**Hand-over after the visit: desktop in-line cartesian dispensing robot**

The customer rents out line equipment to contract electronics makers by the month. They want a bench-top robot with three straight axes that dots glue and paste onto circuit boards as these pass through it. Units change site often, are knocked in vans, and are run by people who have never seen them before. We would build 100 a year.

**Boards and line**
- Boards 60 to 270 mm wide, up to 350 mm long and 0.8 to 3 mm thick. Parts stand up to 40 mm above and 14 mm below.
- The needle must reach the whole face that the transport leaves open.
- Boards enter at the left, 200 mm above the bench. Edge support and hand-over follow IPC-SMEMA-9851, so only 5 mm of each edge may be touched from below.
- The robot must find the boards' marks by itself.

**Tool and motion**
- Standard 30 ml syringes with Luer needles; 3 kg payload for other heads.
- 400 mm/s across the board, 200 mm/s up and down, repeating within 0.05 mm. Two shifts a day.

**Site**
- It stands on 850 x 850 mm of bench, plugs included, under a shelf at 700 mm.
- No more than 90 kg, for their lift trolley.
- 230 V single phase, 1000 W; shop air at 5 bar.
- Sites put their own guard round it. Its switch, or a stop button on the robot, must take away drive power and air pressure, and nothing may drop.

**Between hires**
- One fitter must be able to reach all the electrics without lifting the robot off the bench.
- Spilt fluid must not get to them.

Our shop does sheet metal and machining. It won't pay for moulds or press tools at this volume, and two fitters assemble with hand tools.

# The design

**What the boards and the van ask for**

The needle needs at least 350 x 270 mm of travel, and must lift over 40 mm parts. I give it 400 x 350 x 100 mm. The tip comes down to belt height, 200 mm above the bench, and rises to 300.

The moving masses are estimates: 9 kg for the bridge, 3.7 kg for the head and 3 kg of payload, about 16 kg in all. The hardest load is a missed end of travel. At 500 mm/s a limit switch trips 1 mm past the range, and a buffer waits at 7 mm. A 2 ms delay uses 1 mm of the 6 between them. Stopping in the other 5 takes 0.5² / (2 x 0.005) = 25 m/s², or 400 N on 16 kg.

**The board stays still and a bridge crosses it**

The board could ride on a moving table. Then the conveyor, its motor and its air lines would travel too, and would have to meet the neighbouring belts again after every board. So the board stands still.

An arm held at one side would leave the front open. But a beam held at one end bends 16 times as far under a load at its tip as the same beam resting on both ends does under a load at mid-span. I use a bridge on two side beams, with board windows 455 x 162 mm through them.

One screw in the middle would push the bridge straight, but would lie over the board, in the head's way. A screw and motor on each side need a second drive. I drive the right side only and make the corners stiff. A round dowel and a diamond pin locate each saddle, and two dowels locate each end of the beam. With the head at the far left, braking twists the bridge by 25 x (9 x 0.319 + 6.7 x 0.519) = 159 N m. Each side has two carriages 57 mm apart. If both sides share the twist, each carriage takes 1.4 kN of its rated 8.33 kN.

**A frame that is squared once**

A bolted profile frame can shift in a van. This one is welded from steel sheet: a 2 mm skirt, a 4 mm deck, 3 mm cheeks and 8 mm rail pads. The pads are milled after welding, which removes the distortion. The right pad keeps a raised edge that its rail is pushed against.

The bridge beam is a 6063 extrusion, 110 x 93 mm in section. One milled seat in its floor carries both X rails. The conveyor rails are extruded too. At 100 robots that is 47 m of beam and 144 m of rail a year, and a die is neither a mould nor a press tool. Housings and saddles are milled from 6061.

**Three screws and what turns them**

All axes use ball screws. On Y, a steel core of about 13 mm over 428 mm gives 210,000 x 133 / 428 = 65 kN/mm, so 400 N stretches it 6 µm.

- **Y:** 400 W, 1.27 N m, 10 mm lead: 2π x 1.27 / 0.01 = 800 N, about 700 N after losses and 2100 N at peak. That covers the 400 N and leaves room for the turning parts.
- **X:** 200 W gives 360 N, 1080 N at peak. Head and payload need 6.7 x 25 = 170 N.
- **Z:** 100 W on a 5 mm lead gives 360 N against 36 N of weight. Its brake holds 2π x 0.32 / 0.005 = 400 N, so the tool stays up.

At 3000 rpm this gives 500 mm/s on X and Y, and 250 on Z.

A Y motor in line with its screw would end about 110 mm behind the frame, where a van wall finds it. It lies in the right rear post instead and drives through a 15 mm toothed belt at 1:1. Slots in its plate set the tension.

The head hangs in front of the X rails, which are 40 mm apart. With the payload, the front carriage carries (36 x 115 + 29 x 180) / 40 = 235 N.

**Holding a board by 5 mm of its edge**

Two 3 mm belts carry the board. Down to 16 mm below the board, rollers and lift bars stay within 5 mm of its edge. The front rail is fixed, and the rear one slides on two 12 mm rods. Two linked screws, turned by one knob, keep it parallel.

A finger stops the board and a 130 mm jaw squares it against the front rail. At 1.2 bar the jaw pushes with 113 mm² x 0.12 = 14 N. A 130 mm strip of 0.8 mm FR4 buckles over 270 mm at about 15 N, so thin boards have to be tested at less pressure. The jaw draws back, because its nose reaches over the belt. Then two cylinders lift belts and board against the rails' lips, so the top face is at 203.6 mm, whatever the thickness, where the bars stay level. A camera beside the syringe reads the marks.

**Electrics in a drawer**

Drives, supplies, controllers and the cylinders' valves stand on one tray. Six screws free it, and it slides out to the rear with its leads, which are 750 mm longer than their path. Between the posts, the deck above it is closed: a strip is welded under its seam, and each line through the open deck has a grommet that closes round it.

Eleven lines pass through the Y chain and eight through the X chain, in two layers. The cables' tightest moving bend is 5.9 diameters in the chains and 5.5 in the camera's loop on the head, for cables rated at 5.

The stop button or the guard opens a safety relay. It takes torque from all three drives, drops the contactors, sets the Z brake and vents the air.

**Building and servicing**

The frame is welded, milled and painted first. The conveyor is built aside and slides in through a window. Then come the Y rails, and after them the Y drive, the bridge and the Z unit, each built aside and lowered or screwed on, then covers, chains and tray. Rails and screws are reached by taking off screwed covers, two of which carry the foot of a cable chain.

**Check against the brief**

The tray's catch and the other parts named below as missing are not yet in the model that follows, and hold up its release.

- **Board sizes:** met. The rails take 50 to 300 mm, and 3.6 mm under the lips. There is 16 mm free below the board, and over 50 mm above it to the windows' tops.
- **Line:** met for height and edges: the belts run at 200 mm and reach at most 4.3 mm under the board. The hand-over signals are on M12 sockets, which the standard's 14-pin plugs don't fit, so every robot needs two adapter leads, which the model lacks.
- **Reach:** met. It covers everything between the lips for boards up to 394 mm long and 298 wide. With 12 mm of free needle it would miss close to taller parts, where the hub alone would keep the tip up to 10 mm away. So the needle has 50 mm free. The tool plate ends 48 mm above the tip and the camera's lens 46 mm, which is 6 mm clear of 40 mm parts. A longer needle bends more, and at 50 mm instead of 12 it takes over four times the pressure for the same flow. So repeatability, and the thickest paste at 5 bar, have to be tested with it.
- **Marks:** the camera passes over the whole board; its accuracy is to be tested.
- **Speed:** met by the drives' ratings, 500 and 250 mm/s.
- **Payload:** met for thrust and brake. To be tested for the single carriages on X: braking there twists them by 25 x (3 x 0.145 + 3.7 x 0.08) = 18 N m, which they can take only by their own stiffness.
- **Repeatability:** to be tested. The one-sided drive, and the single carriage on each X rail, are where I expect to lose it. The C7 nuts' play has no limit yet, and must get one first.
- **Two shifts:** to be tested. A Y carriage always at 1.4 kN would last (8.33 / 1.4)³ x 50 = 10,500 km. At a mean 0.2 m/s, 4000 hours are 2,900 km a year.
- **Space:** met. It is 728 mm wide, 752 deep with the air regulator and 594 high, which leaves 98 mm behind for plugs.
- **Mass:** estimated at 67 to 77 kg; to be weighed.
- **Power:** to be tested. Motors and 24 V supply give out 850 W, which leaves 150 W for losses.
- **Stop:** provided for; stopping distances are to be tested. X and Y have only the drives' dynamic braking. The tool is held once its brake has closed; how far it sinks until then has to be worked out. Without air a lifted board sinks by up to 2.8 mm onto the rails, and the stop's finger by up to 20 mm: a miss. Question to the buyer: may they settle like this, since holding them by trapped air would leave pressure in the robot?
- **Access to electrics:** missed. With about 750 mm free behind the bench one fitter can reach all of it, but the runners have no stop, so the fitter needs something to set the tray on. Pulled too far, it falls off the bench: the runners must get a catch that stops it halfway out, released by hand once the lift trolley stands beneath. Further out, its floor, a flat 1.5 mm sheet, would droop under the servo drives. How much it sags at the catch has to be worked out, and so has a release within reach, as only 6 mm is free under the runners.
- **Spilt fluid:** to be tested. The posts' cable bushes are open and need seals; the rear posts' openings, 19 mm above the deck, need covers.
- **Van:** not shown. Nothing holds X and Y without power, so a transport lock must be added. The tray's floor may sag about 5 mm between its runners, with 6.5 mm free below, and must be stiffened against knocks.
- **New users:** to be tested; buttons and width have no markings yet.

Still open:
- Nothing supports the middle of a thin, wide board, and no sensor measures its height. At 0.8 x 270 mm it sags about 1 mm by its own weight, so it needs one or the other.
- Each lift bar stands on one cylinder 114 mm off its middle, so its left end may sag, and the board with it. Once worked out, this may call for a second cylinder.
- A needle with less than 47 mm free doesn't come down to the board. Can the buyer do without short ones?

Trade-offs that I accept:
- Belts run at 60 mm/s, so a board takes 12 s to pass 720 mm.
- The full width range is 83 turns of the knob.
- The X motor stands 8 mm past the right end of the rails, so a tall neighbour must keep clear.

design.py (build123d, millimetres) builds the pieces and their assembly, and ends with product, the parts list, where each made piece names the folder of its shop programs. Its other words: bodies: what moves as one, the first standing still; joins: how the copies of a body hold; joints: a tree, each at 0 in the pose drawn; stops: copies that meet at the end of a range; loops: pins that close a linkage; couples: gears, screws, belts and cables; cables: drawn only; order: each copy with the way it comes from, and how far; show: about six seconds of the product at work; bends: pressed aside as the other moves; yearly: how many are made in a year; spec: the ratings, loads, sizes and flows of such a product; drives: what moves each axis; tools: tool points with their payload; tolerances: datums, sizes and fits that matter, by piece. Part 1 of 5:

FILE: design.py
"""Desktop in-line cartesian dispensing robot: a welded frame, an X-Y-Z ball screw gantry and a board conveyor."""
import math

from build123d import *


UP, DOWN, RIGHT, LEFT, BACK, FRONT = (0, 0, 1), (0, 0, -1), (1, 0, 0), (-1, 0, 0), (0, 1, 0), (0, -1, 0)
BOTH = (-1, 1)
PITCH = {3: 0.5, 4: 0.7, 5: 0.8, 10: 1.5}
CLEAR = {3: 3.4, 4: 4.5, 5: 5.5}
HEAD_ROOM = {3: 6.5, 4: 7.5, 5: 9.5}
CLINCH = {3: (4.2, 6.3, 1.5), 4: (5.4, 7.9, 2)}  # hole, diameter and height of a clinch nut
LEAD_IN, FLAT, JOURNAL = 0.5, 0.5, 0.005  # chamfer of a seat, depth of a set screw's flat, oversize of a k5 journal
EDGE_BREAK = 0.25  # of cut edges that a hand meets: tumbled or milled, and drawn only on pieces that are brushed by hand where no cutter reaches
PRESS, NIP = 0.012, 0.3  # a press fit, and how far a pair of outer rings (0.24 narrow at worst) stands proud
DRIVEN, SNUG, SLIP = 0.02, 0.01, 0.02  # a dowel's hole is so much smaller where it stays and where it is drawn in, and larger where it slips in
# Diamond pin DIN 6321 C, and the oversize of its head's hole: it takes up 0.04 of error in the distance to its round dowel
DIAMOND, DIAMOND_PLAY = dict(d=6, high=12, land=1, across=4.5, lead=4, angle=15, shank=4, deep=6), 0.01
KEYS = {10: (3, 16, 1.8, 1.4), 14: (5, 12, 3, 2.3)}  # DIN 6885 A by shaft: width, length, depth in the shaft and in the hub

# Frame: x from the middle, y from the front face, z from the bench
WIDTH, DEPTH, CORNER_R = 700, 720, 18
SHEET, COVER, STRAP, PLATE = 2, 1.5, 4, 10
FOOT_H, DECK_Z, DECK_T, BOTTOM_T = 10, 95, 4, SHEET
UNDER_DECK = DECK_Z - DECK_T
DECK_SEAM, SEAM_GAP = (165, 226), 1.5
SEAM_STRIP_W = 12
SIDE_X, SIDE_W, SIDE_Z, CHEEK_T, NOSE_R = 300, 100, 297, 3, 20
ROOM = SIDE_W / 2 - CHEEK_T  # half the width between two cheeks
POST_Y, COVER_Y, CAP_Y, COVER_Z = 42, 230, 683, 350
WINDOW_Y, WINDOW_Z = (130, 585), 257
SLOT_Y, SLOT_Z = 258, 324
OPENING_W, FRONT_OPENING, REAR_OPENING = 66, (112, 244), (114, 220)
BULKHEAD_T = 5
CROSS_W, CROSS_H = 30, 8
FEET = [(s * 322, y) for s in BOTH for y in (65, 655)]
TRAY_W, TRAY_LIP_W, TRAY_LIP, TRAY_Z = 560, 536, 7.5, FOOT_H - 0.5
BAY_W, BAY_Y, BAY_Z = 500, 40, 78  # the bay is open to the rear, where the tray is drawn out
RUNNER_X, RUNNER_W, RUNNER_T, RUNNER_L, RUNNER_HOLE, RUNNER_HOLES = 288, (-17, 8), 4, 680, 4.8, (-330, -110, 110, 330)
RUNNER_SCREWS = [(s * RUNNER_X, DEPTH / 2 + y) for s in BOTH for y in RUNNER_HOLES]
TRAY_SCREWS = [(s * x, z) for s in BOTH for x, z in ((266, 25), (266, 75), (90, 84.5))]
POST_COVER_SCREWS = [(s * 39.5, z) for s in BOTH for z in (125, 230)]
CAP_POSTS = [(-30, 110), (36, 110), (-30, 275)]
STOP_AT, RESET_AT, START_AT, PAUSE_AT = [(s * 25, z) for z in (233, 147) for s in BOTH]
BUTTON_HOLE, SMALL_BUTTON_HOLE = 22.3, 16.2  # IEC 60947-5-1 panel holes
PANEL_Y, PANEL_Z, INLET_X, FAN_X, REGULATOR_X, SOCKETS_X = DEPTH + COVER, 46, 200, 90, -190, (10, -25, -60, -95, -130)  # on the tray's rear wall
INLET_CUT, INLET_PITCH, FAN_PITCH, REGULATOR_PITCH = (47.5, 27.5), 40, 50, 48
PANEL_SCREWS = [p for s in BOTH for p in ((INLET_X, s * INLET_PITCH / 2), (REGULATOR_X + s * REGULATOR_PITCH / 2, 0))]
GROMMET_HOLE, SEAL_HOLE, HOSE_D = 16, 12, 4
EARTH_STUDS, TRAY_STUD = [(s * 290, 600) for s in (1, -1)], (-215, 500)  # one for the mains earth alone, one for the bonding leads

# Profile rails: width, height, waist, hole pitch, screw, sink; block height, gap, width, length, steel length, hole pitches, thread depth
RAIL_15 = dict(w=15, h=15, waist=11, pitch=60, m=4, sink=5.3, top=28, gap=4.3, wide=34, long=56.6, steel=38.8, along=26, across=26, deep=5)
MINI_15 = dict(w=15, h=10, waist=12.6, pitch=40, m=3, sink=4.5, top=16, gap=4, wide=32, long=42.1, steel=26.7, along=20, across=25, deep=4)

# Fixed screw bearing of X and Y: z along the screw, from its shoulder
CARTRIDGE_D, FLANGE_D, FLANGE_FLATS, FLANGE_PCD, FLANGE_T, CARTRIDGE_L, CAP_T = 34, 50, 40, 42, 3, 21, 3
B7001, B6000, B708, B686, B625, B6802 = (12, 28, 8), (10, 26, 8), (8, 22, 7), (6, 13, 5), (5, 16, 5), (15, 24, 5)
NUT_16 = dict(d=16, body=28, long=37, flange=48, flats=40, thick=10, pcd=38, m=5)
X_NUT, X_NUT_ANGLES = {**NUT_16, "flats": 32}, (30, 150, 210, 330)  # its narrow flange clears the table
NUT_12 = dict(d=12, body=24, long=24, flange=40, flats=30, thick=8, pcd=32, m=4)
LEAD_NUT = dict(d=12, body=18, long=10, flange=36, flats=22, thick=6, pcd=27, m=4)
SERVO_60 = dict(side=60, pilot=50, pcd=70, m=5, flange=8, shaft=14, out=30)
SERVO_40 = dict(side=40, pilot=30, pcd=46, m=4, flange=5, shaft=8, out=25)
X_COUPLING, Z_COUPLING = dict(d=30, long=26, gap=16, screw=(10.8, 4.5)), dict(d=19, long=22, gap=13, screw=(6.8, 4.5))  # gap: from the motor
XY_LEAD, Z_LEAD, BUFFER_T = 10, 5, 5
# Each limit switch trips TRIP past the working range, and the buffer stands OVERRUN past it. From full speed, 2 ms of delay and
# braking at peak torque take under 4 mm on X and Y, and 1.2 mm on Z
TRIP, OVERRUN, Z_OVERRUN = 1, 7, 5
FLAG_W, FLAG_L, FLAG_FOOT, FLAG_PITCH, FLAG_EDGE = 20, 30, 16, 12, 6
SENSOR_L, SENSOR_EYE, SENSOR_TAIL = 24, 8, 22
DATUM_W, DATUM_H = 4, 2  # the ribs that a rail or its blocks are pushed against

# Y axis
Y_TRAVEL = 350
PAD_Z, PAD_T, PAD_Y = 301, 8, (234, 716)
Y_RAILS_X, Y_RAIL_Y, Y_RAIL_L, Y_BLOCKS_Y = (272, -328), 476, 480, (623, 680)
GUIDE_LAND, DRIVE_LAND = 5, Y_RAILS_X[0] - RAIL_15["w"] / 2 - SIDE_X + ROOM  # the drive side's land is the datum edge of its rail
Y_SCREW_X, Y_SCREW_Z, Y_SHOULDER, Y_THREAD = 319, 324, 672, 428
Y_NUT_Y = Y_SHOULDER - CAP_T - BUFFER_T - OVERRUN - NUT_16["long"]
Y_BLOCK_W, Y_HOLD_GRIP = 54, 23
# Bearing housings: front face, thickness, and from that face their screws, dowels and the cover's thread
Y_FRONT = dict(y=PAD_Y[0], thick=14, m=5, holds=[(s * 20.5, 7) for s in BOTH], dowels=[(s * 12, 7) for s in BOTH], cover=6)
Y_REAR = dict(y=Y_SHOULDER + FLANGE_T, thick=22, m=4, holds=[(s * 22, y) for s in BOTH for y in (5.5, 16.5)], dowels=[(s * 15.5, 15) for s in BOTH], cover=3.5)
SADDLE_Z, SADDLE_T, SADDLE_Y = PAD_Z + RAIL_15["top"], 12, (604, 699)
TONGUE_Y, TONGUE_SCREWS, TONGUE_DOWELS, DOWEL_POSITION = (618, 668), (633, 643, 653), (623, 663), 0.02
Y_BELT_C, Y_PULLEY_D, Y_PULLEY_L, Y_PULLEY_Y, Y_SERVO_L, MOTOR_PLATE_T = 150, 30.7, 18.5, 698, 92, 8
Y_MOTOR_Z = Y_SCREW_Z - math.sqrt(Y_BELT_C**2 - (Y_SCREW_X - SIDE_X) ** 2)
MOTOR_PLATE_SCREWS = [(s * 39, t * 38) for s in BOTH for t in BOTH]
SLOT_WASHER = (4.3, 9, 0.8)  # ISO 7089 M4, across the motor plate's slots
RIGHT_COVER_SCREWS, LEFT_COVER_SCREWS = [(Y_SCREW_X, h["y"] + h["cover"]) for h in (Y_FRONT, Y_REAR)], [(-300, y) for y in (243, 675)]
FLAG_HEEL = 1  # from the Y flag's back to where its bend comes within a switch's reach
Y_LIMITS = (TONGUE_Y[0] - FLAG_FOOT - Y_TRAVEL - TRIP + SENSOR_EYE, TONGUE_Y[0] - FLAG_HEEL + TRIP - SENSOR_EYE)
Y_HOME = 45  # from the rear limit switch to the home switch, whose fields must not meet
Y_SENSORS = [(-281, Y_LIMITS[0], FRONT), (-281, Y_LIMITS[1], BACK), (-271, Y_LIMITS[1] - Y_HOME, FRONT)]  # front limit, rear limit, home
Y_FLAG_X, Y_FLAG_Z, RISER_Y, RISER_W, RISER_D = -276, 5.5, 703, 44, 18

# Bridge: y and z from the X screw
X_TRAVEL, X_SCREW_Y, X_SCREW_Z, HEAD_X = 400, 602, 383, -162
BEAM_X, BEAM_Y, BEAM_Z, BEAM_FLOOR, BEAM_LIP, BEAM_BOX, BEAM_WALL = 237, (-30, 80), (-63, 30), -55, (-25, -38), 58, 4
BEAM_PORTS, BEAM_DOWELS, BEAM_DOWEL_DEPTH = [(-22, -59), (4, -59), (74, -59), (74, 25)], [(-9, -59), (64, 25)], 10
BEAM_STOCK, RAIL_SEAT_BACK = 1, 44  # milled off both ends, and off the floor from the datum rib back to there
X_RAILS_Y, X_RAIL_L, X_THREAD = (-5, 35), 472, 477
X_HOUSING_L, X_SERVO_L, FASCIA_Z = 55, 66, -14
TABLE_Z, TABLE_X, TABLE_Y = BEAM_FLOOR + RAIL_15["top"], 19, (-24, 55)
BRACKET_Y, BRACKET_TOP, ARM_Z, ARM_X, ARM_T = (-42, 46), 22, -9, 35, 9
BRACKET_SCREWS, ARM_SCREWS = [(4, -18.5), (-7, 35), (11, 35)], [(s * 28, z) for s in BOTH for z in (-1.5, 14.5)]
ARM_DOWELS, X_NUT_X = [(s * 28, 6.5) for s in BOTH], BEAM_X - CAP_T - BUFFER_T - OVERRUN - X_TRAVEL / 2 - X_NUT["long"]
ROOF_SCREWS = [(x, 69) for x in (-195, -65, 65, 195)]
ROOF_END_SCREWS = [(s * (BEAM_X + PLATE / 2), 40) for s in BOTH]
FASCIA_SCREWS = [(x, -46) for x in (-180, 0, 180)]
X_LIMIT = X_TRAVEL / 2 + FLAG_W / 2 + TRIP - SENSOR_EYE
X_SENSORS = [(-X_LIMIT, 11, LEFT), (45 - X_LIMIT, 6, LEFT), (X_LIMIT, 11, RIGHT)]  # left limit, home, right limit
CLIPS_X, CLIP_Z, CLIP_T, CLIPPED = (-140, 0, 140), -22, 8, {"x power": -7, "x encoder": 7}  # the X servo's cables lie on the beam's back
Y_BRACKET_SCREWS, BRIDGE_JUNCTION, BRIDGE_EARTHS = [(-22, 21), (-6, 21)], (-80, 4), [(30, 10), (42, 10)]

# Head: x and y from the Z screw, z from the bench
Z_TRAVEL, Z_RAISED, Z_SCREW_Y = 100, 35, X_SCREW_Y - 80
Z_HALF, Z_BODY_Y, Z_BODY_Z, Z_WINDOW, Z_FOOT_T, Z_MOTOR_Z, Z_SERVO_L = 22, (-23, 28), (269, 436), (17, 421), 8, 479, 115
Z_SHOULDER, Z_THREAD, Z_RAIL_Z, Z_RAIL_L = 424, 156, 373, 198
Z_RAIL_GAP = 0.5  # the rail is seated on the body alone, and its top end stands free of the motor housing
Z_BLOCKS_Z = (301 + Z_RAISED, 344 + Z_RAISED)
NUT_ARM_Z, NUT_ARM_X = [Z_BODY_Z[0] + BUFFER_T + Z_OVERRUN + Z_RAISED + z for z in (0, NUT_12["long"])], (-32, -24)
SLIDE_X, SLIDE_Y, SLIDE_Z = (-35, 26), (-47, -39), (248 + Z_RAISED, 361 + Z_RAISED)
CARRIAGE_Z = (335, 470)
Z_FOOT_SCREWS = [(s * 14, y) for s in BOTH for y in (-20, 22.5)]
Z_BODY_SCREWS, Z_BODY_DOWELS = ([(x, z) for x in xs for z in (345, 416)] for xs in ((-12, 12), (0,)))
Z_COVER_SCREWS = [(y, z) for y in (-20, 22.5) for z in (305, 400)]
NUT_ARM_SCREWS = [(sum(NUT_ARM_X) / 2, NUT_ARM_Z[0] + z) for z in (6, 18)]
X_BRACKET_W, X_BRACKET_SCREWS = 22, [(11, 432), (11, 460)]
JUNCTION_AT, JUNCTION_PITCH, HEAD_EARTH_X, Z_HOUSING_SINK = (-12, 445), 32, -17, 20
Z_TRIPS = [sum(NUT_ARM_Z) / 2 - Z_RAISED + z for z in (-FLAG_W / 2 - TRIP, Z_TRAVEL + FLAG_W / 2 + TRIP)]
Z_FLAG_Y, Z_SENSOR_Y, Z_SENSORS = 2, 22.5, [(Z_TRIPS[0] + SENSOR_EYE, DOWN), (368, UP), (Z_TRIPS[1] + SENSOR_EYE, DOWN)]  # lower limit, home, upper limit
VALVE_AT, VALVE_SIZE, VALVE_PITCH, VALVE_PORT = (5, 458), (36, 16, 15), 28, 6  # on the left of the Z motor housing
# The needle reaches down beside 40 mm parts: all else on the slide stays at least 46 above its tip
TOOL_Y, TIP_Z, NEEDLE_L, SYRINGE_D = -65, 200 + Z_RAISED, 50, 25
SEAT_Z, CLAMP_Z, HOLDER_H, HOLDER_PITCH = TIP_Z + NEEDLE_L + 25, TIP_Z + 138, 12, 30  # the clamp lies between the screws of the Z blocks, the seat below them
SEAT_FLOOR, THUMB_Z, VEE_ROOM, VEE_R = 3, 7.5, 27, 5  # the vees take barrels up to 26.5
SYRINGE_L = NEEDLE_L + 154
CAMERA_Z, CAMERA_PITCH = TIP_Z + 77, 30
# The camera's cable lies in two P-clips on the Z cover, and rolls in a standing loop from the lower one to its screw-locked plug
P_CLIP, CLIP_STANDOFF = dict(d=5, wide=10, thick=1, reach=10), 12
CAMERA_PLUG, CAMERA_LOOP_Z, CAMERA_LOOP_BEND = (SLIDE_X[1] + 7, sum(SLIDE_Y) / 2, CAMERA_Z + 26), (280, CAMERA_Z + 104), 5.5  # the bend in diameters

# Cable chains, 15 x 40 inside: links in the lower and the upper run, and the first pivot
CHAIN_W, CHAIN_H, CHAIN_WALL, CHAIN_BAR, CHAIN_END, CHAIN_SCREW, CHAIN_PITCH = 52, 20, 6, 2.5, 20, 15.5, 46
LINK, LINK_BEND, LINK_STOP = 22, 36, 45
CHAIN_RUNS, Y_CHAIN_X, Y_CHAIN_Y, X_CHAIN_X, X_CHAIN_Y = {"Y": (10, 8), "X": (11, 8)}, -290, 629, -197, 626
ROOF_Z, CHAIN_RISE = X_SCREW_Z + BEAM_Z[1] + SHEET, LINK / math.tan(math.radians(LINK_BEND / 2))
Y_CHAIN_TOP, X_CHAIN_TOP = COVER_Z + CHAIN_RISE + CHAIN_H, ROOF_Z + CHAIN_RISE + CHAIN_H
Y_CHAIN_LAST, X_CHAIN_LAST = Y_CHAIN_Y - LINK * (CHAIN_RUNS["Y"][0] - CHAIN_RUNS["Y"][1]), X_CHAIN_X + LINK * (CHAIN_RUNS["X"][0] - CHAIN_RUNS["X"][1])
Y_FOOT_SCREWS = [(Y_CHAIN_X + s * CHAIN_PITCH / 2, Y_CHAIN_Y + CHAIN_SCREW) for s in BOTH]
X_FOOT_SCREWS = [(X_CHAIN_X - CHAIN_SCREW, X_CHAIN_Y + s * CHAIN_PITCH / 2) for s in BOTH]
# A shelf parts motor leads and hoses, outside in the bend, from the signal cables; a divider keeps the hoses apart
POWER_LAYER, SIGNAL_LAYER, SHELF_T, DIVIDER = -3.75, 4.25, 1, 5.5
LANES = {  # diameter, place across the chain and layer of each line; all are TPE chain cables rated for bends of 5 diameters, and get 5.9 or more
    "Y": {"x power": (6, -15.5, POWER_LAYER), "z power": (6, -8, POWER_LAYER), "earth": (2, -2.5, POWER_LAYER), "valve": (3, 2, POWER_LAYER), "air": (4, 10, POWER_LAYER), "vacuum": (4, 16, POWER_LAYER),
          "bridge": (4, -16, SIGNAL_LAYER), "x encoder": (5, -8.5, SIGNAL_LAYER), "z encoder": (5, -0.5, SIGNAL_LAYER), "camera": (5, 7.5, SIGNAL_LAYER), "head": (5, 15.5, SIGNAL_LAYER)},
    "X": {"valve": (3, -11, POWER_LAYER), "z power": (6, -2, POWER_LAYER), "air": (4, 9, POWER_LAYER), "vacuum": (4, 14, POWER_LAYER), "earth": (2, 18, POWER_LAYER),
          "head": (5, -6, SIGNAL_LAYER), "camera": (5, 3, SIGNAL_LAYER), "z encoder": (5, 12, SIGNAL_LAYER)},
}

# Conveyor. The rails' guide faces overhang the side plates, so that belts, rollers and bars keep to the 5 mm edge of IPC-SMEMA-9851
BOARD_W, TRACK_PLAY, OVERHANG, UNDER_ROOM, NEEDLE_EDGE = (50, 300), 1, 6, 16, 4
FRONT_RAIL_Y = Z_SCREW_Y + TOOL_Y + NEEDLE_EDGE - BOARD_W[1]  # the needle reaches into the far free edge of the widest board, and clears the lip
REAR_RAIL_Y, SUPPORT_Y = FRONT_RAIL_Y + BOARD_W[1] + TRACK_PLAY, 525
FRONT_PLATE_Y, REAR_PLATE_Y = FRONT_RAIL_Y - OVERHANG, REAR_RAIL_Y + OVERHANG
RAIL_X, PLATE_Z, BELT_Z, LIP_Z, RAIL_TOP = 360, 194, 200, 203.6, 208
LEDGE_W, LIP_W, FLARE_L, FLARE_W, FLARE_H = 4.5, 3.5, 15, 3, 1.5
EAR_Z, KNEE_X, LEG_X, KNEE_Z = 163, 215, 180, 150
RAIL_SCREWS = [s * x for s in BOTH for x in (42, 200, 310)]
ROLLER_D, BELT_T, BELT_W, END_ROLLER_X, DRIVE_AT, HEX_AF, HEX_PLAY = 24, 1, 3, 347, (48, 136), 8, 0.06
RIM_D, ROLLER_L, BELT_GROOVE = 25.4, OVERHANG + 4.9, (OVERHANG + 0.9, OVERHANG + 4.3)  # from the side plate
END_ROLLER_Z, ROLLER_NOTCH_X, NOTCH_R = BELT_Z - BELT_T - ROLLER_D / 2, END_ROLLER_X - 18, 4.5
IDLERS = [(s * END_ROLLER_X, END_ROLLER_Z) for s in BOTH] + [(DRIVE_AT[0] - s * (ROLLER_D + BELT_T), END_ROLLER_Z - ROLLER_D - BELT_T) for s in BOTH]
TAKE_UP, TAKE_UP_W, IDLER_GAP = 10, 5.2, 1  # the last idler slides each way in a slot, for a belt path of 1539 to 1559
WIDTH_X, ROD_Z, WIDTH_Z, ROD_D, ROD_SEAT, WIDTH_LEAD = 143, 116, 152, 12, 2, 3
WIDTH_SHIM, WIDTH_END_PLAY, BUSH_FLANGE = (8.1, 14, 0.5), 0.1, 2  # a DIN 988 shim behind each pulley is picked to leave its screw this end play
WIDTH_SHOULDER = BUSH_FLANGE + WIDTH_END_PLAY
LEG_SCREWS = [(s * x, y) for s in BOTH for x in (122, 152) for y in (FRONT_PLATE_Y - PLATE / 2, SUPPORT_Y + PLATE / 2)]
BUSH_L, BUSH_PCD, GT2_D, NEMA_PITCH, COUPLING_SCREWS = 30, 32, 12.2, 31, (4.5, 17.5)
TRACK_Y = FRONT_RAIL_Y + (BOARD_W[0] + TRACK_PLAY) / 2  # the middle of the narrowest track
STOP_X, STOP_FACE, STOP_STROKE, STOP_T = 222, -28, 20, 6
TWIN_ROD = dict(wide=42, thick=17, body=68, high=78, rods=18, feet=34, plate=26, ports=(16, 46), side=59)
LIFT_X, LIFT_GAP, BAR_X, BAR_SIDE, BAR_T, BAR_Y = 114, 12, 190, 20, 3, OVERHANG + 1.5
LIFT_Y, BAR_Z, BAR_NOTCH = LIFT_GAP + TWIN_ROD["thick"] / 2, BELT_Z - BELT_T - BAR_SIDE, (BAR_X + 5, BAR_Y - 0.7)
LIFT_SCREWS = [(LIFT_X + s * TWIN_ROD["feet"] / 2, BAR_Z - TWIN_ROD["high"] + TWIN_ROD["side"]) for s in BOTH]
BAR_HOLES = [(s * LIFT_X + t * TWIN_ROD["plate"] / 2, LIFT_Y - BAR_Y, 0) for s in BOTH for t in BOTH]
COMPACT = dict(side=27.5, body=40, out=4.5, holes=16, ports=(6, 34))
JAW_X, JAW_Z, JAW_SIZE, JAW_NOSE, JAW_STROKE, JAW_PLATE_T, JAW_NUT = 121, BELT_Z - 1.1, (130, 9, 14.5), (3.2, 5.5), 5, 6, 2.4
JAW_PLATE_SCREWS = [(s * 9, -26) for s in BOTH]
ELBOW_H, ELBOW_REACH, FITTING_L = 12, 18.5, 17
BOARD_SENSORS_X, BOARD_SENSOR_Z = (-280, 182, 280), 167.5

# Electrics on the tray: middle, then length, width, height
DRIVE, DRIVES_AT = (150, 130, 42), [(-165, 585), (0, 585), (165, 585)]
UNITS = {
    "Stepper driver": ((-170, 450), (96, 56, 28)),
    "Power supply": ((0, 435), (159, 97, 30)),
    "Mains filter": ((190, 465), (70, 45, 30)),
    "Motion controller": ((-5, 305), (170, 90, 34)),
    "Vision controller": ((-170, 200), (110, 60, 30)),
    "Safety relay": ((175, 215), (120, 80, 28)),
    "Dump valve": ((210, 105), (50, 30, 36)),
    "Valve block": ((90, 105), (150, 50, 36)),
    "Clamp regulator": ((-20, 105), (40, 30, 36)),
    "Syringe regulator": ((-20, 205), (70, 30, 36)),
    "Suck-back regulator": ((65, 205), (60, 30, 36)),
}
CONTACTOR, CONTACTORS_AT = (58, 45, 40), [(205, 385), (125, 320)]
EAR = 6
BOARD_AT, BOARD_SIZE, BOARD_R, BOARD_T, BOARD_LIFT = (-170, 300), (140, 90), 3, 1.6, 8.5
BOARD_HOLES = [(x, s * y) for s in BOTH for x, y in ((-64, 39), (0, 25), (64, 39))]
BOARD_PORTS = {"gantry": (-38, 36), "y0": (-10, 36), "y1": (4, 36), "y2": (18, 36), "fan": (32, 36), "brake": (46, 36), "b0": (-48, -36), "b1": (-34, -36), "b2": (-20, -36),
               "start": (-6, -36), "reset": (6, -36), "pause": (18, -36), "valves": (40, -36), "supply": (-60, 12), "safe": (-60, -14), "controller": (60, 0),
               "dispense": (20, 17), "dump": (-46, -25)}
Y_PLUGS = [(SIDE_X, CAP_Y - 22), (SIDE_X + 15, CAP_Y - Y_SERVO_L + 10)]
BUTTON_WAY, SENSOR_WAY, STEPPER_WAY = (SIDE_X, 110), (-276, 625), (DRIVE_AT[0], SUPPORT_Y + 45)
BOARD_SENSOR_WAYS = [(x, TRACK_Y) for x in BOARD_SENSORS_X]
STOP_WAYS, JAW_WAYS = [(STOP_X + TWIN_ROD["wide"] / 2 + ELBOW_H, y) for y in (245, 263)], [(x, 500) for x in (196, 214)]
FRONT_LIFT_WAYS, REAR_LIFT_WAYS = [(x, FRONT_PLATE_Y + LIFT_Y) for x in (60, 36)], [(x, 500) for x in (-60, -78)]
GROMMETS = [BUTTON_WAY, SENSOR_WAY, *Y_PLUGS]  # inside the posts
SEALS = [STEPPER_WAY, *BOARD_SENSOR_WAYS, *STOP_WAYS, *JAW_WAYS, *FRONT_LIFT_WAYS, *REAR_LIFT_WAYS]  # in the open deck each line has a grommet that closes round it


# ---------------------------------------------------------------- features

def at(origin, way=UP, x=None):
    """A place whose z points along way."""
    return Location(Plane(origin, x_dir=x or (BACK if way[0] else RIGHT), z_dir=way))


def slab(xs, ys, zs, mode=Mode.ADD):
    with Locations((sum(xs) / 2, sum(ys) / 2, sum(zs) / 2)):
        Box(*(abs(b - a) for a, b in (xs, ys, zs)), mode=mode)


def boss(points, way, d, length, mode=Mode.ADD):
    with Locations(*[at(p, way) for p in points]):
        Cylinder(d / 2, length, align=(Align.CENTER, Align.CENTER, Align.MIN), mode=mode)


def drill(points, way, d, depth):
    boss(points, way, d, depth, Mode.SUBTRACT)


def tap(points, way, m, depth):
    """A blind thread; the core hole goes two pitches deeper."""
    drill(points, way, m, depth)
    drill(points, way, m - PITCH[m], depth + 2 * PITCH[m])


def counterbore(points, way, m, sink, depth):
    drill(points, way, CLEAR[m], depth)
    drill(points, way, HEAD_ROOM[m], sink)


def seat(points, way, d, depth):
    """A reamed or bored seat with its lead-in."""
    drill(points, way, d, depth)
    with Locations(*[at(p, way) for p in points]):
        Cone(d / 2 + LEAD_IN, d / 2, LEAD_IN, align=(Align.CENTER, Align.CENTER, Align.MIN), mode=Mode.SUBTRACT)


def dowel_hole(points, way, d, depth):
    """A blind reamed hole, drilled deeper than the reamer goes."""
    seat(points, way, d, depth)
    drill(points, way, round(d) - 0.3, depth + 2)


def jig_reamed(points, way, d, depth):
    """A dowel hole from the drill press, whose reamer stops just short of the drill's point."""
    core = round(d) - 0.3
    seat(points, way, d, depth)
    drill(points, way, core, depth + 0.5)
    with Locations(*[at(p, way) * Pos(0, 0, depth + 0.5) for p in points]):
        Cone(core / 2, 0, 0.3 * core, align=(Align.CENTER, Align.CENTER, Align.MIN), mode=Mode.SUBTRACT)


def window(us, vs, radius, mode=Mode.SUBTRACT):
    """A rounded rectangle in a sketch."""
    with Locations((sum(us) / 2, sum(vs) / 2)):
        RectangleRounded(abs(us[1] - us[0]), abs(vs[1] - vs[0]), radius, mode=mode)


def outline(plane, *corners):
    """A face through corners (u, v) or (u, v, radius)."""
    if sum(a[0] * b[1] - b[0] * a[1] for a, b in zip(corners, corners[1:] + corners[:1])) < 0:
        corners = corners[::-1]
    with BuildSketch(plane) as sketch:
        Polygon(*[c[:2] for c in corners], align=None)
        for u, v, *radius in corners:
            if radius:
                fillet(sketch.vertices().sort_by_distance((u, v, 0))[0], radius[0])
    return sketch.sketch


def turned(*corners):
    """Revolves corners (radius, z) about z."""
    revolve(outline(Plane.XZ, *corners), Axis.Z)


def bolt_circle(pcd, angles=(45, 135, 225, 315)):
    return [(pcd / 2 * math.cos(math.radians(a)), pcd / 2 * math.sin(math.radians(a))) for a in angles]


def square(along, across):
    return [(s * along / 2, t * across / 2) for s in BOTH for t in BOTH]


def rail_holes(rail, length):
    count = int((length - 12) // rail["pitch"]) + 1
    return [(k - (count - 1) / 2) * rail["pitch"] for k in range(count)]


BLOCK_HOLES, MINI_HOLES = square(RAIL_15["along"], RAIL_15["across"]), square(MINI_15["across"], MINI_15["along"])
X_NUT_HOLES, PAIR = bolt_circle(X_NUT["pcd"], X_NUT_ANGLES), (0, 180)


def hood(length, height, t):
    """A folded channel as wide as a side frame, its back on z = 0, closed at y = 0 by a flap with corner reliefs."""
    w, relief = SIDE_W / 2, 2 * t + 1
    with BuildPart() as part:
        extrude(outline(Plane.XZ, (-w, -height), (-w, 0, 2 * t), (w, 0, 2 * t), (w, -height), (w - t, -height), (w - t, -t, t), (t - w, -t, t), (t - w, -height)), -length)
        slab((-w, w), (0, relief), (-relief, 0), Mode.SUBTRACT)
        extrude(outline(Plane.YZ, (relief, 0), (0, 0, 2 * t), (0, -relief), (t, -relief), (t, -t, t), (relief, -t)), w - relief, both=True)
        slab((t + 0.5 - w, w - t - 0.5), (0, t), (-height, -relief))
    return part.part


# ---------------------------------------------------------------- frame

def make_base_skirt(brushed=True):
    w, r, t = WIDTH / 2, CORNER_R, SHEET
    with BuildPart() as skirt:
        extrude(outline(Plane.XY, (-w, DEPTH), (-w, 0, r), (w, 0, r), (w, DEPTH), (w - t, DEPTH), (w - t, t, r - t), (t - w, t, r - t), (t - w, DEPTH)), UNDER_DECK - FOOT_H)
        if brushed:
            chamfer(skirt.edges().group_by(Axis.Z)[0] + skirt.edges().filter_by(Axis.Z).group_by(Axis.Y)[-1], EDGE_BREAK)
    return skirt.part


def make_rear_panel():  # an arch that the tray's wall closes
    w, bend = WIDTH / 2 - SHEET, TRAY_W / 2 + 2
    half = [(w, UNDER_DECK), (w, FOOT_H), (bend, FOOT_H), (bend, FOOT_H + 2), (BAY_W / 2, FOOT_H + 2), (BAY_W / 2, BAY_Z, 6)]
    with BuildPart() as panel:
        extrude(outline(Plane.XZ, *half, *[(-c[0], *c[1:]) for c in half[::-1]]), SHEET)
        drill([(x, 0, z) for x, z in TRAY_SCREWS], FRONT, CLINCH[4][0], SHEET)
    return panel.part


def make_bottom_frame():
    w, r = WIDTH / 2 - SHEET, CORNER_R - SHEET
    with BuildPart() as frame:
        with BuildSketch():
            add(outline(Plane.XY, (-w, DEPTH - SHEET), (-w, SHEET, r), (w, SHEET, r), (w, DEPTH - SHEET)))
            window((-BAY_W / 2, BAY_W / 2), (BAY_Y, DEPTH + 20), 8)
        extrude(amount=BOTTOM_T)
        drill([(x, y, 0) for x, y in FEET], UP, 11, BOTTOM_T)
        drill([(x, y, 0) for x, y in RUNNER_SCREWS], UP, CLINCH[4][0], BOTTOM_T)
    return frame.part


def make_tray_runner():  # x from its screws; the tray slides in the rebate
    ends = (-RUNNER_L / 2, RUNNER_L / 2)
    with BuildPart() as runner:
        slab(RUNNER_W, ends, (-RUNNER_T, 0))
        slab((RUNNER_W[0], TRAY_W / 2 + 1 - RUNNER_X), ends, (TRAY_Z - COVER - FOOT_H, 0), Mode.SUBTRACT)
        drill([(0, y, 0) for y in RUNNER_HOLES], DOWN, RUNNER_HOLE, RUNNER_T)
    return runner.part


def make_deck():
    w, (sx, sy) = WIDTH / 2, DECK_SEAM
    with BuildPart() as deck:
        with BuildSketch():
            add(outline(Plane.XY, (-w, DEPTH), (-w, 0, CORNER_R), (sx, 0), (sx, sy, 3), (w, sy), (w, DEPTH)))
            window((Y_CHAIN_X - RISER_W / 2, Y_CHAIN_X + RISER_W / 2), (RISER_Y - RISER_D / 2, RISER_Y + RISER_D / 2), 4)
        extrude(amount=DECK_T)
        drill([(x, y, 0) for x, y in GROMMETS[1:]], UP, GROMMET_HOLE, DECK_T)
        drill([(x, y, 0) for x, y in SEALS], UP, SEAL_HOLE, DECK_T)
        drill([(x, y, 0) for x, y in LEG_SCREWS], UP, 6.5, DECK_T)
    return deck.part


def make_deck_corner():
    x, y = DECK_SEAM[0] + SEAM_GAP, DECK_SEAM[1] - SEAM_GAP
    with BuildPart() as corner:
        extrude(outline(Plane.XY, (x, 0), (WIDTH / 2, 0, CORNER_R), (WIDTH / 2, y), (x, y, 2)), DECK_T)
        drill([(*BUTTON_WAY, 0)], UP, GROMMET_HOLE, DECK_T)
        drill([(x, y, 0) for x, y in SEALS], UP, SEAL_HOLE, DECK_T)
        drill([(STOP_X + s * TWIN_ROD["feet"] / 2, TRACK_Y, 0) for s in BOTH], UP, CLEAR[3], DECK_T)
    return corner.part


def make_seam_strip():  # welded tight under the deck's seam, so that no fluid gets into the bay
    (x, y), w, end = (v + s * SEAM_GAP / 2 for v, s in zip(DECK_SEAM, (1, -1))), SEAM_STRIP_W / 2, WIDTH / 2 - SHEET
    with BuildPart() as strip:
        extrude(outline(Plane.XY, (x - w, SHEET), (x + w, SHEET), (x + w, y - w, 2), (end, y - w), (end, y + w), (x - w, y + w, 4)), -SHEET)
    return strip.part


def cheek(*top):
    with BuildPart() as part:
        extrude(outline(Plane.YZ, (POST_Y, DECK_Z), (WINDOW_Y[0], DECK_Z), (WINDOW_Y[0], WINDOW_Z, SHEET), (WINDOW_Y[1], WINDOW_Z, SHEET), (WINDOW_Y[1], DECK_Z),
                        (CAP_Y, DECK_Z), *top, (POST_Y, SIDE_Z, NOSE_R)), CHEEK_T / 2, both=True)
    return part.part


def make_outer_cheek():
    return cheek((CAP_Y, SIDE_Z))


def make_inner_cheek():
    """Rises to the slot that the bridge runs in."""
    return cheek((CAP_Y, SLOT_Z), (SLOT_Y + 1, SLOT_Z, 2), (SLOT_Y + 1, SIDE_Z))


def make_post_front():
    t = SHEET
    with BuildPart() as front:
        extrude(outline(Plane.YZ, (POST_Y, DECK_Z), (POST_Y, SIDE_Z, NOSE_R), (PAD_Y[0], SIDE_Z), (PAD_Y[0], SIDE_Z - t), (POST_Y + t, SIDE_Z - t, NOSE_R - t), (POST_Y + t, DECK_Z)), ROOM, both=True)
    return front.part


def make_control_front():
    with BuildPart() as front:
        add(make_post_front())
        drill([(x, POST_Y, z) for x, z in (STOP_AT, START_AT)], BACK, BUTTON_HOLE, SHEET)
        drill([(x, POST_Y, z) for x, z in (RESET_AT, PAUSE_AT)], BACK, SMALL_BUTTON_HOLE, SHEET)
    return front.part


def make_window_liner():
    (a, b), t = WINDOW_Y, SHEET
    with BuildPart() as liner:
        extrude(outline(Plane.YZ, (a, DECK_Z), (a, WINDOW_Z, t), (b, WINDOW_Z, t), (b, DECK_Z), (b + t, DECK_Z), (b + t, WINDOW_Z + t, 2 * t), (a - t, WINDOW_Z + t, 2 * t), (a - t, DECK_Z)), ROOM, both=True)
        for y, heights in ((a, FRONT_OPENING), (b + t, REAR_OPENING)):
            with BuildSketch(Plane.XZ.offset(-y)):
                window((-OPENING_W / 2, OPENING_W / 2), heights, 6, Mode.ADD)
            extrude(amount=t, mode=Mode.SUBTRACT)
        drill([(x, a, z) for x, z in POST_COVER_SCREWS], FRONT, CLINCH[3][0], t)
    return liner.part


def make_post_cover():
    with BuildPart() as cover:
        with BuildSketch(Plane.XZ):
            window((2 - ROOM, ROOM - 2), (FRONT_OPENING[0] - 6, FRONT_OPENING[1] + 6), 4, Mode.ADD)
        extrude(amount=-SHEET)
        drill([(x, 0, z) for x, z in POST_COVER_SCREWS], BACK, CLEAR[3], SHEET)
    return cover.part


def make_bulkhead():  # closes a rear post, and carries the Y motor in the right one
    with BuildPart() as wall:
        slab((-ROOM, ROOM), (-BULKHEAD_T, 0), (DECK_Z, PAD_Z - PAD_T))
        with BuildSketch(Plane.XZ):
            window((-32, 32), (128, 212), 3, Mode.ADD)
        extrude(amount=BULKHEAD_T, mode=Mode.SUBTRACT)
        drill([(x, 0, z) for x, z in CAP_POSTS] + [(x, 0, Y_MOTOR_Z + z) for x, z in MOTOR_PLATE_SCREWS], FRONT, 4, BULKHEAD_T)
    return wall.part


def pad_land(side, wide):
    """Left standing, so that the face mill stays clear of the inner cheek."""
    slab((-side * ROOM, -side * (ROOM - wide)), PAD_Y, (0, PLATE - PAD_T))


def make_drive_pad():
    x, notch = Y_SCREW_X - SIDE_X, Y_PULLEY_Y - 1
    with BuildPart() as pad:
        extrude(outline(Plane.XY, (-ROOM, PAD_Y[0]), (ROOM, PAD_Y[0]), (ROOM, notch), (-9, notch, 4), (-9, PAD_Y[1]), (-ROOM, PAD_Y[1])), -PAD_T)
        pad_land(1, DRIVE_LAND)
        drill([(Y_RAILS_X[0] - SIDE_X, Y_RAIL_Y + y, 0) for y in rail_holes(RAIL_15, Y_RAIL_L)], DOWN, 4, PAD_T)
        for housing in (Y_FRONT, Y_REAR):
            drill([(x + u, housing["y"] + v, 0) for u, v in housing["holds"]], DOWN, housing["m"], PAD_T)
            seat([(x + u, housing["y"] + v, 0) for u, v in housing["dowels"]], DOWN, 4 - DRIVEN, PAD_T)
    return pad.part


def make_guide_pad():
    x = Y_CHAIN_X + SIDE_X
    with BuildPart() as pad:
        slab((-ROOM, ROOM), PAD_Y, (-PAD_T, 0))
        pad_land(-1, GUIDE_LAND)
        with BuildSketch():
            window((x - RISER_W / 2, x + RISER_W / 2), (RISER_Y - RISER_D / 2, DEPTH + 10), 4, Mode.ADD)
            window((-6, 32), (320, 550), 10, Mode.ADD)
            for sx, sy, way in Y_SENSORS[:2]:
                with Locations((sx + SIDE_X + 4, sy - way[1] * (SENSOR_TAIL + 3))):
                    RectangleRounded(20, 20, 5)
        extrude(amount=-PAD_T, mode=Mode.SUBTRACT)
        drill([(Y_RAILS_X[1] + SIDE_X, Y_RAIL_Y + y, 0) for y in rail_holes(RAIL_15, Y_RAIL_L)] + [(x + SIDE_X, y, 0) for x, y in LEFT_COVER_SCREWS], DOWN, 4, PAD_T)
        drill([(x + SIDE_X, y, 0) for x, y, _ in Y_SENSORS], DOWN, 3, PAD_T)
    return pad.part


def make_cross_member():
    with BuildPart() as bar:
        Box(2 * (SIDE_X - ROOM), CROSS_W, CROSS_H)
    return bar.part


def rear_cap(side):
    with BuildPart() as cap:
        with Locations(at((0, DEPTH, COVER_Z), BACK)):
            add(hood(COVER_Z - DECK_Z - 4, DEPTH - CAP_Y - 1, SHEET))
        slab((-side * (ROOM - 5), -side * SIDE_W), (CAP_Y, DEPTH), (PAD_Z - CROSS_H - 4, PAD_Z + 4), Mode.SUBTRACT)  # round the cross member
        drill([(x, DEPTH, z) for x, z in CAP_POSTS], FRONT, CLEAR[4], SHEET)
        if side < 0:
            with BuildSketch(Plane.XY.offset(COVER_Z)):
                window((Y_CHAIN_X + SIDE_X - RISER_W / 2, Y_CHAIN_X + SIDE_X + RISER_W / 2), (CAP_Y - 10, RISER_Y + RISER_D / 2), 3, Mode.ADD)
            extrude(amount=-SHEET, mode=Mode.SUBTRACT)
    return cap.part


def make_belt_cap():
    return rear_cap(1)


def make_cable_cap():
    return rear_cap(-1)


def y_cover(side, screws, brushed):
    with BuildPart() as cover:
        with Locations((0, COVER_Y, 0)):
            add(hood(CAP_Y - COVER_Y, COVER_Z - SIDE_Z - 0.5, SHEET))
        slab((-side * (ROOM - 2.5), -side * SIDE_W), (SLOT_Y, CAP_Y), (SIDE_Z - COVER_Z, 0), Mode.SUBTRACT)  # the bridge's slot
        drill([(x - side * SIDE_X, y, 0) for x, y in screws], DOWN, CLEAR[3], SHEET)
        if side < 0:
            drill([(x + SIDE_X, y, 0) for x, y in Y_FOOT_SCREWS], DOWN, CLINCH[3][0], SHEET)
        if brushed:
            folds = cover.faces().filter_by(GeomType.CYLINDER).group_by(SortBy.RADIUS)[-1].edges().filter_by(GeomType.LINE)
            outside = [face for face in cover.faces() if any(edge in folds for edge in face.edges())]
            chamfer([edge for face in outside for edge in face.outer_wire().edges() if edge not in folds], EDGE_BREAK)
    return cover.part


def make_drive_cover(brushed=True):
    return y_cover(1, RIGHT_COVER_SCREWS, brushed)


def make_guide_cover(brushed=True):
    return y_cover(-1, LEFT_COVER_SCREWS, brushed)


def make_cover_post():
    high = COVER_Z - SHEET - PAD_Z
    with BuildPart() as post:
        turned((0, 0), (4.5, 0), (5, 0.5), (5, high - 0.5), (4.5, high), (0, high))
        tap([(0, 0, 0)], UP, 4, 9)
        tap([(0, 0, high)], DOWN, 3, 7)
    return post.part


def ears(middle, size):
    return [(middle[0], middle[1] + s * (size[1] / 2 + EAR)) for s in BOTH]


UNIT_SCREWS = [p for middle, size in [*UNITS.values(), *((m, DRIVE) for m in DRIVES_AT), *((m, CONTACTOR) for m in CONTACTORS_AT)] for p in ears(middle, size)]
BOARD_SCREWS = [(BOARD_AT[0] + x, BOARD_AT[1] + y) for x, y in BOARD_HOLES]


def make_electrical_tray(brushed=True):
    """A drawer that pulls out to the rear, with inlet, fan, sockets and air regulator on its wall."""
    t, top, middle = COVER, UNDER_DECK - TRAY_Z, PANEL_Z - TRAY_Z
    with BuildPart() as tray:
        extrude(outline(Plane.YZ, (DEPTH, top), (DEPTH, 0, t), (1, 0, 2 * t), (1, -TRAY_LIP), (1 + t, -TRAY_LIP), (1 + t, -t, t), (PANEL_Y, -t, 2 * t), (PANEL_Y, top)), TRAY_W / 2, both=True)
        for s in BOTH:
            slab((s * TRAY_LIP_W / 2, s * TRAY_W), (0, 16), (-TRAY_LIP, 0), Mode.SUBTRACT)  # the lip passes between the runners
        with BuildSketch():
            with Locations((-130, 110)):
                with GridLocations(14, 0, 12, 1):
                    SlotOverall(80, 5, rotation=90)  # air inlet
        extrude(amount=-t, mode=Mode.SUBTRACT)
        drill([(x, y, 0) for x, y in UNIT_SCREWS + BOARD_SCREWS], DOWN, CLINCH[3][0], t)
        drill([(*TRAY_STUD, 0)], DOWN, 4 - PRESS, t)
        with BuildSketch(Plane.XZ.offset(-PANEL_Y)):
            with Locations((INLET_X, middle)):
                RectangleRounded(*INLET_CUT, 2)  # IEC 60320 C14 inlet with switch and fuse
            for z, long in ((-20, 30), (-10, 48), (0, 54), (10, 48), (20, 30)):
                with Locations((FAN_X, middle + z)):
                    SlotOverall(long, 6)
        extrude(amount=t, mode=Mode.SUBTRACT)
        if brushed:
            chamfer(tray.faces().sort_by(Axis.Y)[-1].inner_wires().edges(), EDGE_BREAK)
        drill([(x, PANEL_Y, middle) for x in (*SOCKETS_X, REGULATOR_X)], FRONT, 12.3, t)
        drill([(FAN_X + x, PANEL_Y, middle + z) for x, z in square(FAN_PITCH, FAN_PITCH)], FRONT, CLEAR[4], t)
        drill([(x, PANEL_Y, middle + z) for x, z in PANEL_SCREWS], FRONT, CLINCH[3][0], t)
        drill([(x, PANEL_Y, z - TRAY_Z) for x, z in TRAY_SCREWS], FRONT, 5.5, t)
    return tray.part


def make_io_board():
    with BuildPart() as board:
        with BuildSketch():
            RectangleRounded(*BOARD_SIZE, BOARD_R)
        extrude(amount=BOARD_T)
        drill([(x, y, 0) for x, y in BOARD_HOLES], UP, 3.2, BOARD_T)
    return board.part


# ---------------------------------------------------------------- Y axis

def make_bearing_cartridge():  # the outer rings stand proud, so that the cap clamps them
    with BuildPart() as cartridge:
        turned((12.5, -NIP), (FLANGE_D / 2, -NIP), (FLANGE_D / 2, -FLANGE_T), (CARTRIDGE_D / 2 - 0.02, -FLANGE_T), (CARTRIDGE_D / 2 - 0.02, LEAD_IN - CARTRIDGE_L),
               (CARTRIDGE_D / 2 - 0.02 - LEAD_IN, -CARTRIDGE_L), (12.5, -CARTRIDGE_L))
        Box(FLANGE_D, FLANGE_FLATS, 2 * CARTRIDGE_L, mode=Mode.INTERSECT)
        seat([(0, 0, -NIP)], DOWN, B7001[1], 2 * B7001[2] - NIP)
        drill([(x, y, 0) for x, y in bolt_circle(FLANGE_PCD)], DOWN, CLEAR[4], FLANGE_T)
    return cartridge.part


def make_bearing_cap():
    with BuildPart() as cap:
        with BuildSketch():
            Circle(FLANGE_D / 2 + 1)
            Rectangle(2 * FLANGE_D, FLANGE_FLATS, mode=Mode.INTERSECT)
            Circle(11, mode=Mode.SUBTRACT)
        extrude(amount=CAP_T)
        drill([(x, y, 0) for x, y in bolt_circle(FLANGE_PCD)], UP, CLEAR[4], CAP_T)
    return cap.part


def y_bearing_block(size, bore, deep):
    """On the screw's axis; its top carries the cover."""
    low, high = PAD_Z - Y_SCREW_Z, COVER_Z - SHEET - Y_SCREW_Z
    with BuildPart() as block:
        slab((-Y_BLOCK_W / 2, Y_BLOCK_W / 2), (0, size["thick"]), (low, high))
        seat([(0, 0, 0)], BACK, bore, deep)
        counterbore([(x, y, high) for x, y in size["holds"]], DOWN, size["m"], high - low - Y_HOLD_GRIP, high - low)
        dowel_hole([(x, y, low) for x, y in size["dowels"]], UP, 4 + SLIP, 9)
        drill([(0, size["cover"], high)], DOWN, 3, high)
    return block.part


def make_y_front_housing():  # the floor of its seat backs the buffer
    with BuildPart() as block:
        add(y_bearing_block(Y_FRONT, B6000[1], Y_FRONT["thick"] - 3))
        drill([(0, 0, 0)], BACK, 18, Y_FRONT["thick"])
    return block.part


def make_y_rear_housing():
    with BuildPart() as block:
        add(y_bearing_block(Y_REAR, CARTRIDGE_D, Y_REAR["thick"]))
        tap([(x, 0, z) for x, z in bolt_circle(FLANGE_PCD)], BACK, 4, 8)
        slab((-Y_BLOCK_W, Y_BLOCK_W), (CAP_Y - Y_REAR["y"], Y_REAR["thick"]), (COVER_Z - SHEET - 1 - Y_SCREW_Z, COVER_Z), Mode.SUBTRACT)  # clears the belt cap
    return block.part


def make_y_motor_plate():  # slides in its slots to tighten the belt
    with BuildPart() as plate:
        with BuildSketch():
            RectangleRounded(90, 96, 4)
            with Locations(*MOTOR_PLATE_SCREWS):
                SlotOverall(10.5, CLEAR[4], rotation=90, mode=Mode.SUBTRACT)
        extrude(amount=MOTOR_PLATE_T)
        seat([(0, 0, 0)], UP, SERVO_60["pilot"], MOTOR_PLATE_T)
        drill([(x, y, 0) for x, y in bolt_circle(SERVO_60["pcd"])], UP, 5, MOTOR_PLATE_T)
    return plate.part


def saddle_holes(side):
    rail = Y_RAILS_X[side < 0]
    drill([(u, y + v, 0) for y in Y_BLOCKS_Y for u, v in BLOCK_HOLES], UP, CLEAR[4], SADDLE_T)
    drill([(side * (BEAM_X + PLATE / 2) - rail, y, 0) for y in TONGUE_SCREWS], UP, CLEAR[5], SADDLE_T)
    for y, d in zip(TONGUE_DOWELS, (5, DIAMOND["shank"])):
        seat([(side * (BEAM_X + PLATE / 2) - rail, y, SADDLE_T)], DOWN, d - DRIVEN, SADDLE_T)


def make_drive_saddle():  # x from its rail; the nut's housing hangs beside the blocks
    tip, x, z = BEAM_X - Y_RAILS_X[0], Y_SCREW_X - Y_RAILS_X[0], Y_SCREW_Z - SADDLE_Z
    (a, b), (c, d), w = SADDLE_Y, TONGUE_Y, RAIL_15["wide"] / 2
    with BuildPart() as saddle:
        extrude(outline(Plane.XY, (-w, a, 3), (w, a, 3), (w, b, 3), (-w, b, 3), (-w, d, 6), (tip, d), (tip, c), (-w, c, 6)), SADDLE_T)
        extrude(outline(Plane.XY, (0, a + 4), (w, a + 4), (w, Y_NUT_Y, 6), (x, Y_NUT_Y), (x, Y_NUT_Y + 30), (w, Y_NUT_Y + 30, 6), (w, b - 4), (0, b - 4)), SADDLE_T)
        slab((x - 22, x + 22), (Y_NUT_Y, Y_NUT_Y + 30), (z - 20, z + 20))
        slab((-w - DATUM_W, -w), TONGUE_Y, (-DATUM_H, 0))
        drill([(x, Y_NUT_Y, z)], BACK, NUT_16["body"] + 0.6, 30)
        tap([(x + u, Y_NUT_Y, z + v) for u, v in bolt_circle(NUT_16["pcd"])], BACK, 5, 12)
        saddle_holes(1)
    return saddle.part

def make_guide_saddle():  # x from its rail
    tip, (a, b), (c, d), w = -BEAM_X - Y_RAILS_X[1], SADDLE_Y, TONGUE_Y, RAIL_15["wide"] / 2
    with BuildPart() as saddle:
        extrude(outline(Plane.XY, (-w, a, 3), (w, a, 3), (w, c, 6), (tip, c), (tip, d), (tip - 25, d), (tip - 45, d - 8, 6), (w, d - 8, 6), (w, b, 3), (-w, b, 3)), SADDLE_T)  # waisted for the cover post
        saddle_holes(-1)
        tap([(Y_FLAG_X - Y_RAILS_X[1] + s * FLAG_PITCH / 2, c, Y_FLAG_Z) for s in BOTH], BACK, 3, 6)
    return saddle.part


def make_sensor_flag():
    with BuildPart() as flag:
        with BuildSketch():
            window((-FLAG_W / 2, FLAG_W / 2), (-FLAG_EDGE, FLAG_L - FLAG_EDGE), 2, Mode.ADD)
        extrude(amount=SHEET)
        drill([(s * FLAG_PITCH / 2, 0, 0) for s in BOTH], UP, CLEAR[3], SHEET)
    return flag.part


def make_y_flag():  # its foot stays over a limit switch all through the overrun
    t, end = SHEET, FLAG_L - FLAG_EDGE
    with BuildPart() as flag:
        extrude(outline(Plane.YZ, (-FLAG_EDGE, 0), (end, 0, 2 * t), (end, FLAG_FOOT), (end - t, FLAG_FOOT), (end - t, t, t), (-FLAG_EDGE, t)), FLAG_W / 2, both=True)
        drill([(s * FLAG_PITCH / 2, 0, 0) for s in BOTH], UP, CLEAR[3], t)
    return flag.part


# ---------------------------------------------------------------- bridge

X_DATUM_Y = X_RAILS_Y[0] - RAIL_15["w"] / 2


def beam_extrusion(half):
    """As extruded, with stock on the floor and on the datum rib."""
    (front, back), (low, high), floor, rib = BEAM_Y, BEAM_Z, BEAM_FLOOR + BEAM_STOCK, (X_DATUM_Y - DATUM_W, X_DATUM_Y + BEAM_STOCK)
    with BuildPart() as beam:
        with BuildSketch(Plane.YZ):
            add(outline(Plane.XY, (front, low, 1), (back, low, 1), (back, high, 1), (BEAM_BOX, high, 1), (BEAM_BOX, floor, 2), (BEAM_LIP[0], floor, 2), (*BEAM_LIP, 1), (front, BEAM_LIP[1], 1)))
            window((BEAM_BOX + BEAM_WALL, back - BEAM_WALL), (BEAM_FLOOR, high - 11), 2)
        extrude(amount=half, both=True)
        slab((-half, half), rib, (floor, floor + DATUM_H))
    return beam.part


def make_bridge_beam():
    (front, back), (low, high) = BEAM_Y, BEAM_Z
    with BuildPart() as beam:
        add(beam_extrusion(BEAM_X))
        slab((-BEAM_X, BEAM_X), (X_DATUM_Y, RAIL_SEAT_BACK), (BEAM_FLOOR, high), Mode.SUBTRACT)  # one milled seat for both rails
        drill([(x, y, BEAM_FLOOR) for y in X_RAILS_Y for x in rail_holes(RAIL_15, X_RAIL_L)], DOWN, 4, BEAM_FLOOR - low)
        drill([(x, y, high) for x, y in ROOF_SCREWS], DOWN, 3, 11)
        drill([(x, front, z) for x, z in FASCIA_SCREWS], BACK, 3, BEAM_LIP[0] - front)
        drill([(x, BEAM_BOX, z) for x, z, _ in X_SENSORS], BACK, 3, back - BEAM_BOX)
        drill([(x - way[0] * SENSOR_TAIL, BEAM_BOX, z) for x, z, way in X_SENSORS], BACK, SEAL_HOLE, back - BEAM_BOX)  # an M8 plug passes
        drill([(BRIDGE_JUNCTION[0] + s * JUNCTION_PITCH / 2, back, BRIDGE_JUNCTION[1]) for s in BOTH] + [(x, back, CLIP_Z) for x in CLIPS_X], FRONT, 3, BEAM_WALL)
        for s in BOTH:
            tap([(s * BEAM_X, y, z) for y, z in BEAM_PORTS], (-s, 0, 0), 4, 12)
            jig_reamed([(s * BEAM_X, y, z) for y, z in BEAM_DOWELS], (-s, 0, 0), 4 - DRIVEN, BEAM_DOWEL_DEPTH)
    return beam.part


def end_plate(side):
    """x from its inner face; it straddles the saddle's tongue."""
    out, notch = side * PLATE, SADDLE_Z + SADDLE_T - X_SCREW_Z
    with BuildPart() as plate:
        slab((0, out), BEAM_Y, (BEAM_Z[0] - 2, BEAM_Z[1]))
        slab((0, out), (TONGUE_Y[0] - X_SCREW_Y - 0.15, TONGUE_Y[1] - X_SCREW_Y + 0.15), (BEAM_Z[0] - 2, notch), Mode.SUBTRACT)
        drill([(0, y - X_SCREW_Y + s * 0.15, notch - 3.25) for s, y in zip(BOTH, TONGUE_Y)], (side, 0, 0), 6.5, PLATE)  # corner reliefs
        counterbore([(out, y, z) for y, z in BEAM_PORTS], (-side, 0, 0), 4, 4.5, PLATE)
        tap([(out / 2, y - X_SCREW_Y, notch) for y in TONGUE_SCREWS], UP, 5, 9.5)
        tap([(out / 2, ROOF_END_SCREWS[0][1], BEAM_Z[1])], DOWN, 3, 6)
        seat([(0, y, z) for y, z in BEAM_DOWELS], (side, 0, 0), 4 + SLIP, PLATE)
        dowel_hole([(out / 2, TONGUE_DOWELS[0] - X_SCREW_Y, notch)], UP, 5 - SNUG, 11)
        dowel_hole([(out / 2, TONGUE_DOWELS[1] - X_SCREW_Y, notch)], UP, DIAMOND["d"] + DIAMOND_PLAY, DIAMOND["high"] + 0.5)
    return plate.part


def make_motor_end_plate():
    with BuildPart() as plate:
        add(end_plate(1))
        drill([(0, 0, 0)], RIGHT, FLANGE_D + 3, FLANGE_T)
        seat([(FLANGE_T, 0, 0)], RIGHT, CARTRIDGE_D, PLATE)
        drill([(0, y, z) for y, z in bolt_circle(FLANGE_PCD)], RIGHT, 4, PLATE)
        drill([(0, y, z) for y, z in bolt_circle(SERVO_60["pcd"])], RIGHT, 5, PLATE)
    return plate.part


def make_idle_end_plate():  # the floor of its seat backs the buffer
    with BuildPart() as plate:
        add(end_plate(-1))
        seat([(-PLATE, 0, 0)], RIGHT, B6000[1], B6000[2])
        drill([(0, 0, 0)], LEFT, 18, PLATE)
        drill([(0, y, z) for y, z in Y_BRACKET_SCREWS + BRIDGE_EARTHS], LEFT, 4, PLATE)
    return plate.part


def make_x_motor_housing():
    with BuildPart() as housing:
        with BuildSketch():
            RectangleRounded(SERVO_60["side"], SERVO_60["side"], 3)
        extrude(amount=X_HOUSING_L)
        seat([(0, 0, X_HOUSING_L)], DOWN, CARTRIDGE_D, X_HOUSING_L)
        seat([(0, 0, 0)], UP, SERVO_60["pilot"], 3.5)
        drill([(x, y, 0) for x, y in bolt_circle(SERVO_60["pcd"])], UP, CLEAR[5], X_HOUSING_L)
        drill([(X_COUPLING["screw"][0], SERVO_60["side"] / 2, X_COUPLING["gap"] + X_COUPLING["screw"][1])], FRONT, 5.5, 21)  # key hole over the coupling's clamp screw
    return housing.part


def make_x_table():
    with BuildPart() as table:
        slab((-TABLE_X, TABLE_X), TABLE_Y, (0, PLATE))
        fillet(table.edges().filter_by(Axis.Z), 2)
        counterbore([(u, y + v, PLATE) for y in X_RAILS_Y for u, v in BLOCK_HOLES], DOWN, 4, 4.5, PLATE)
        drill([(x, y, 0) for x, y in BRACKET_SCREWS], UP, 5, PLATE)
    return table.part
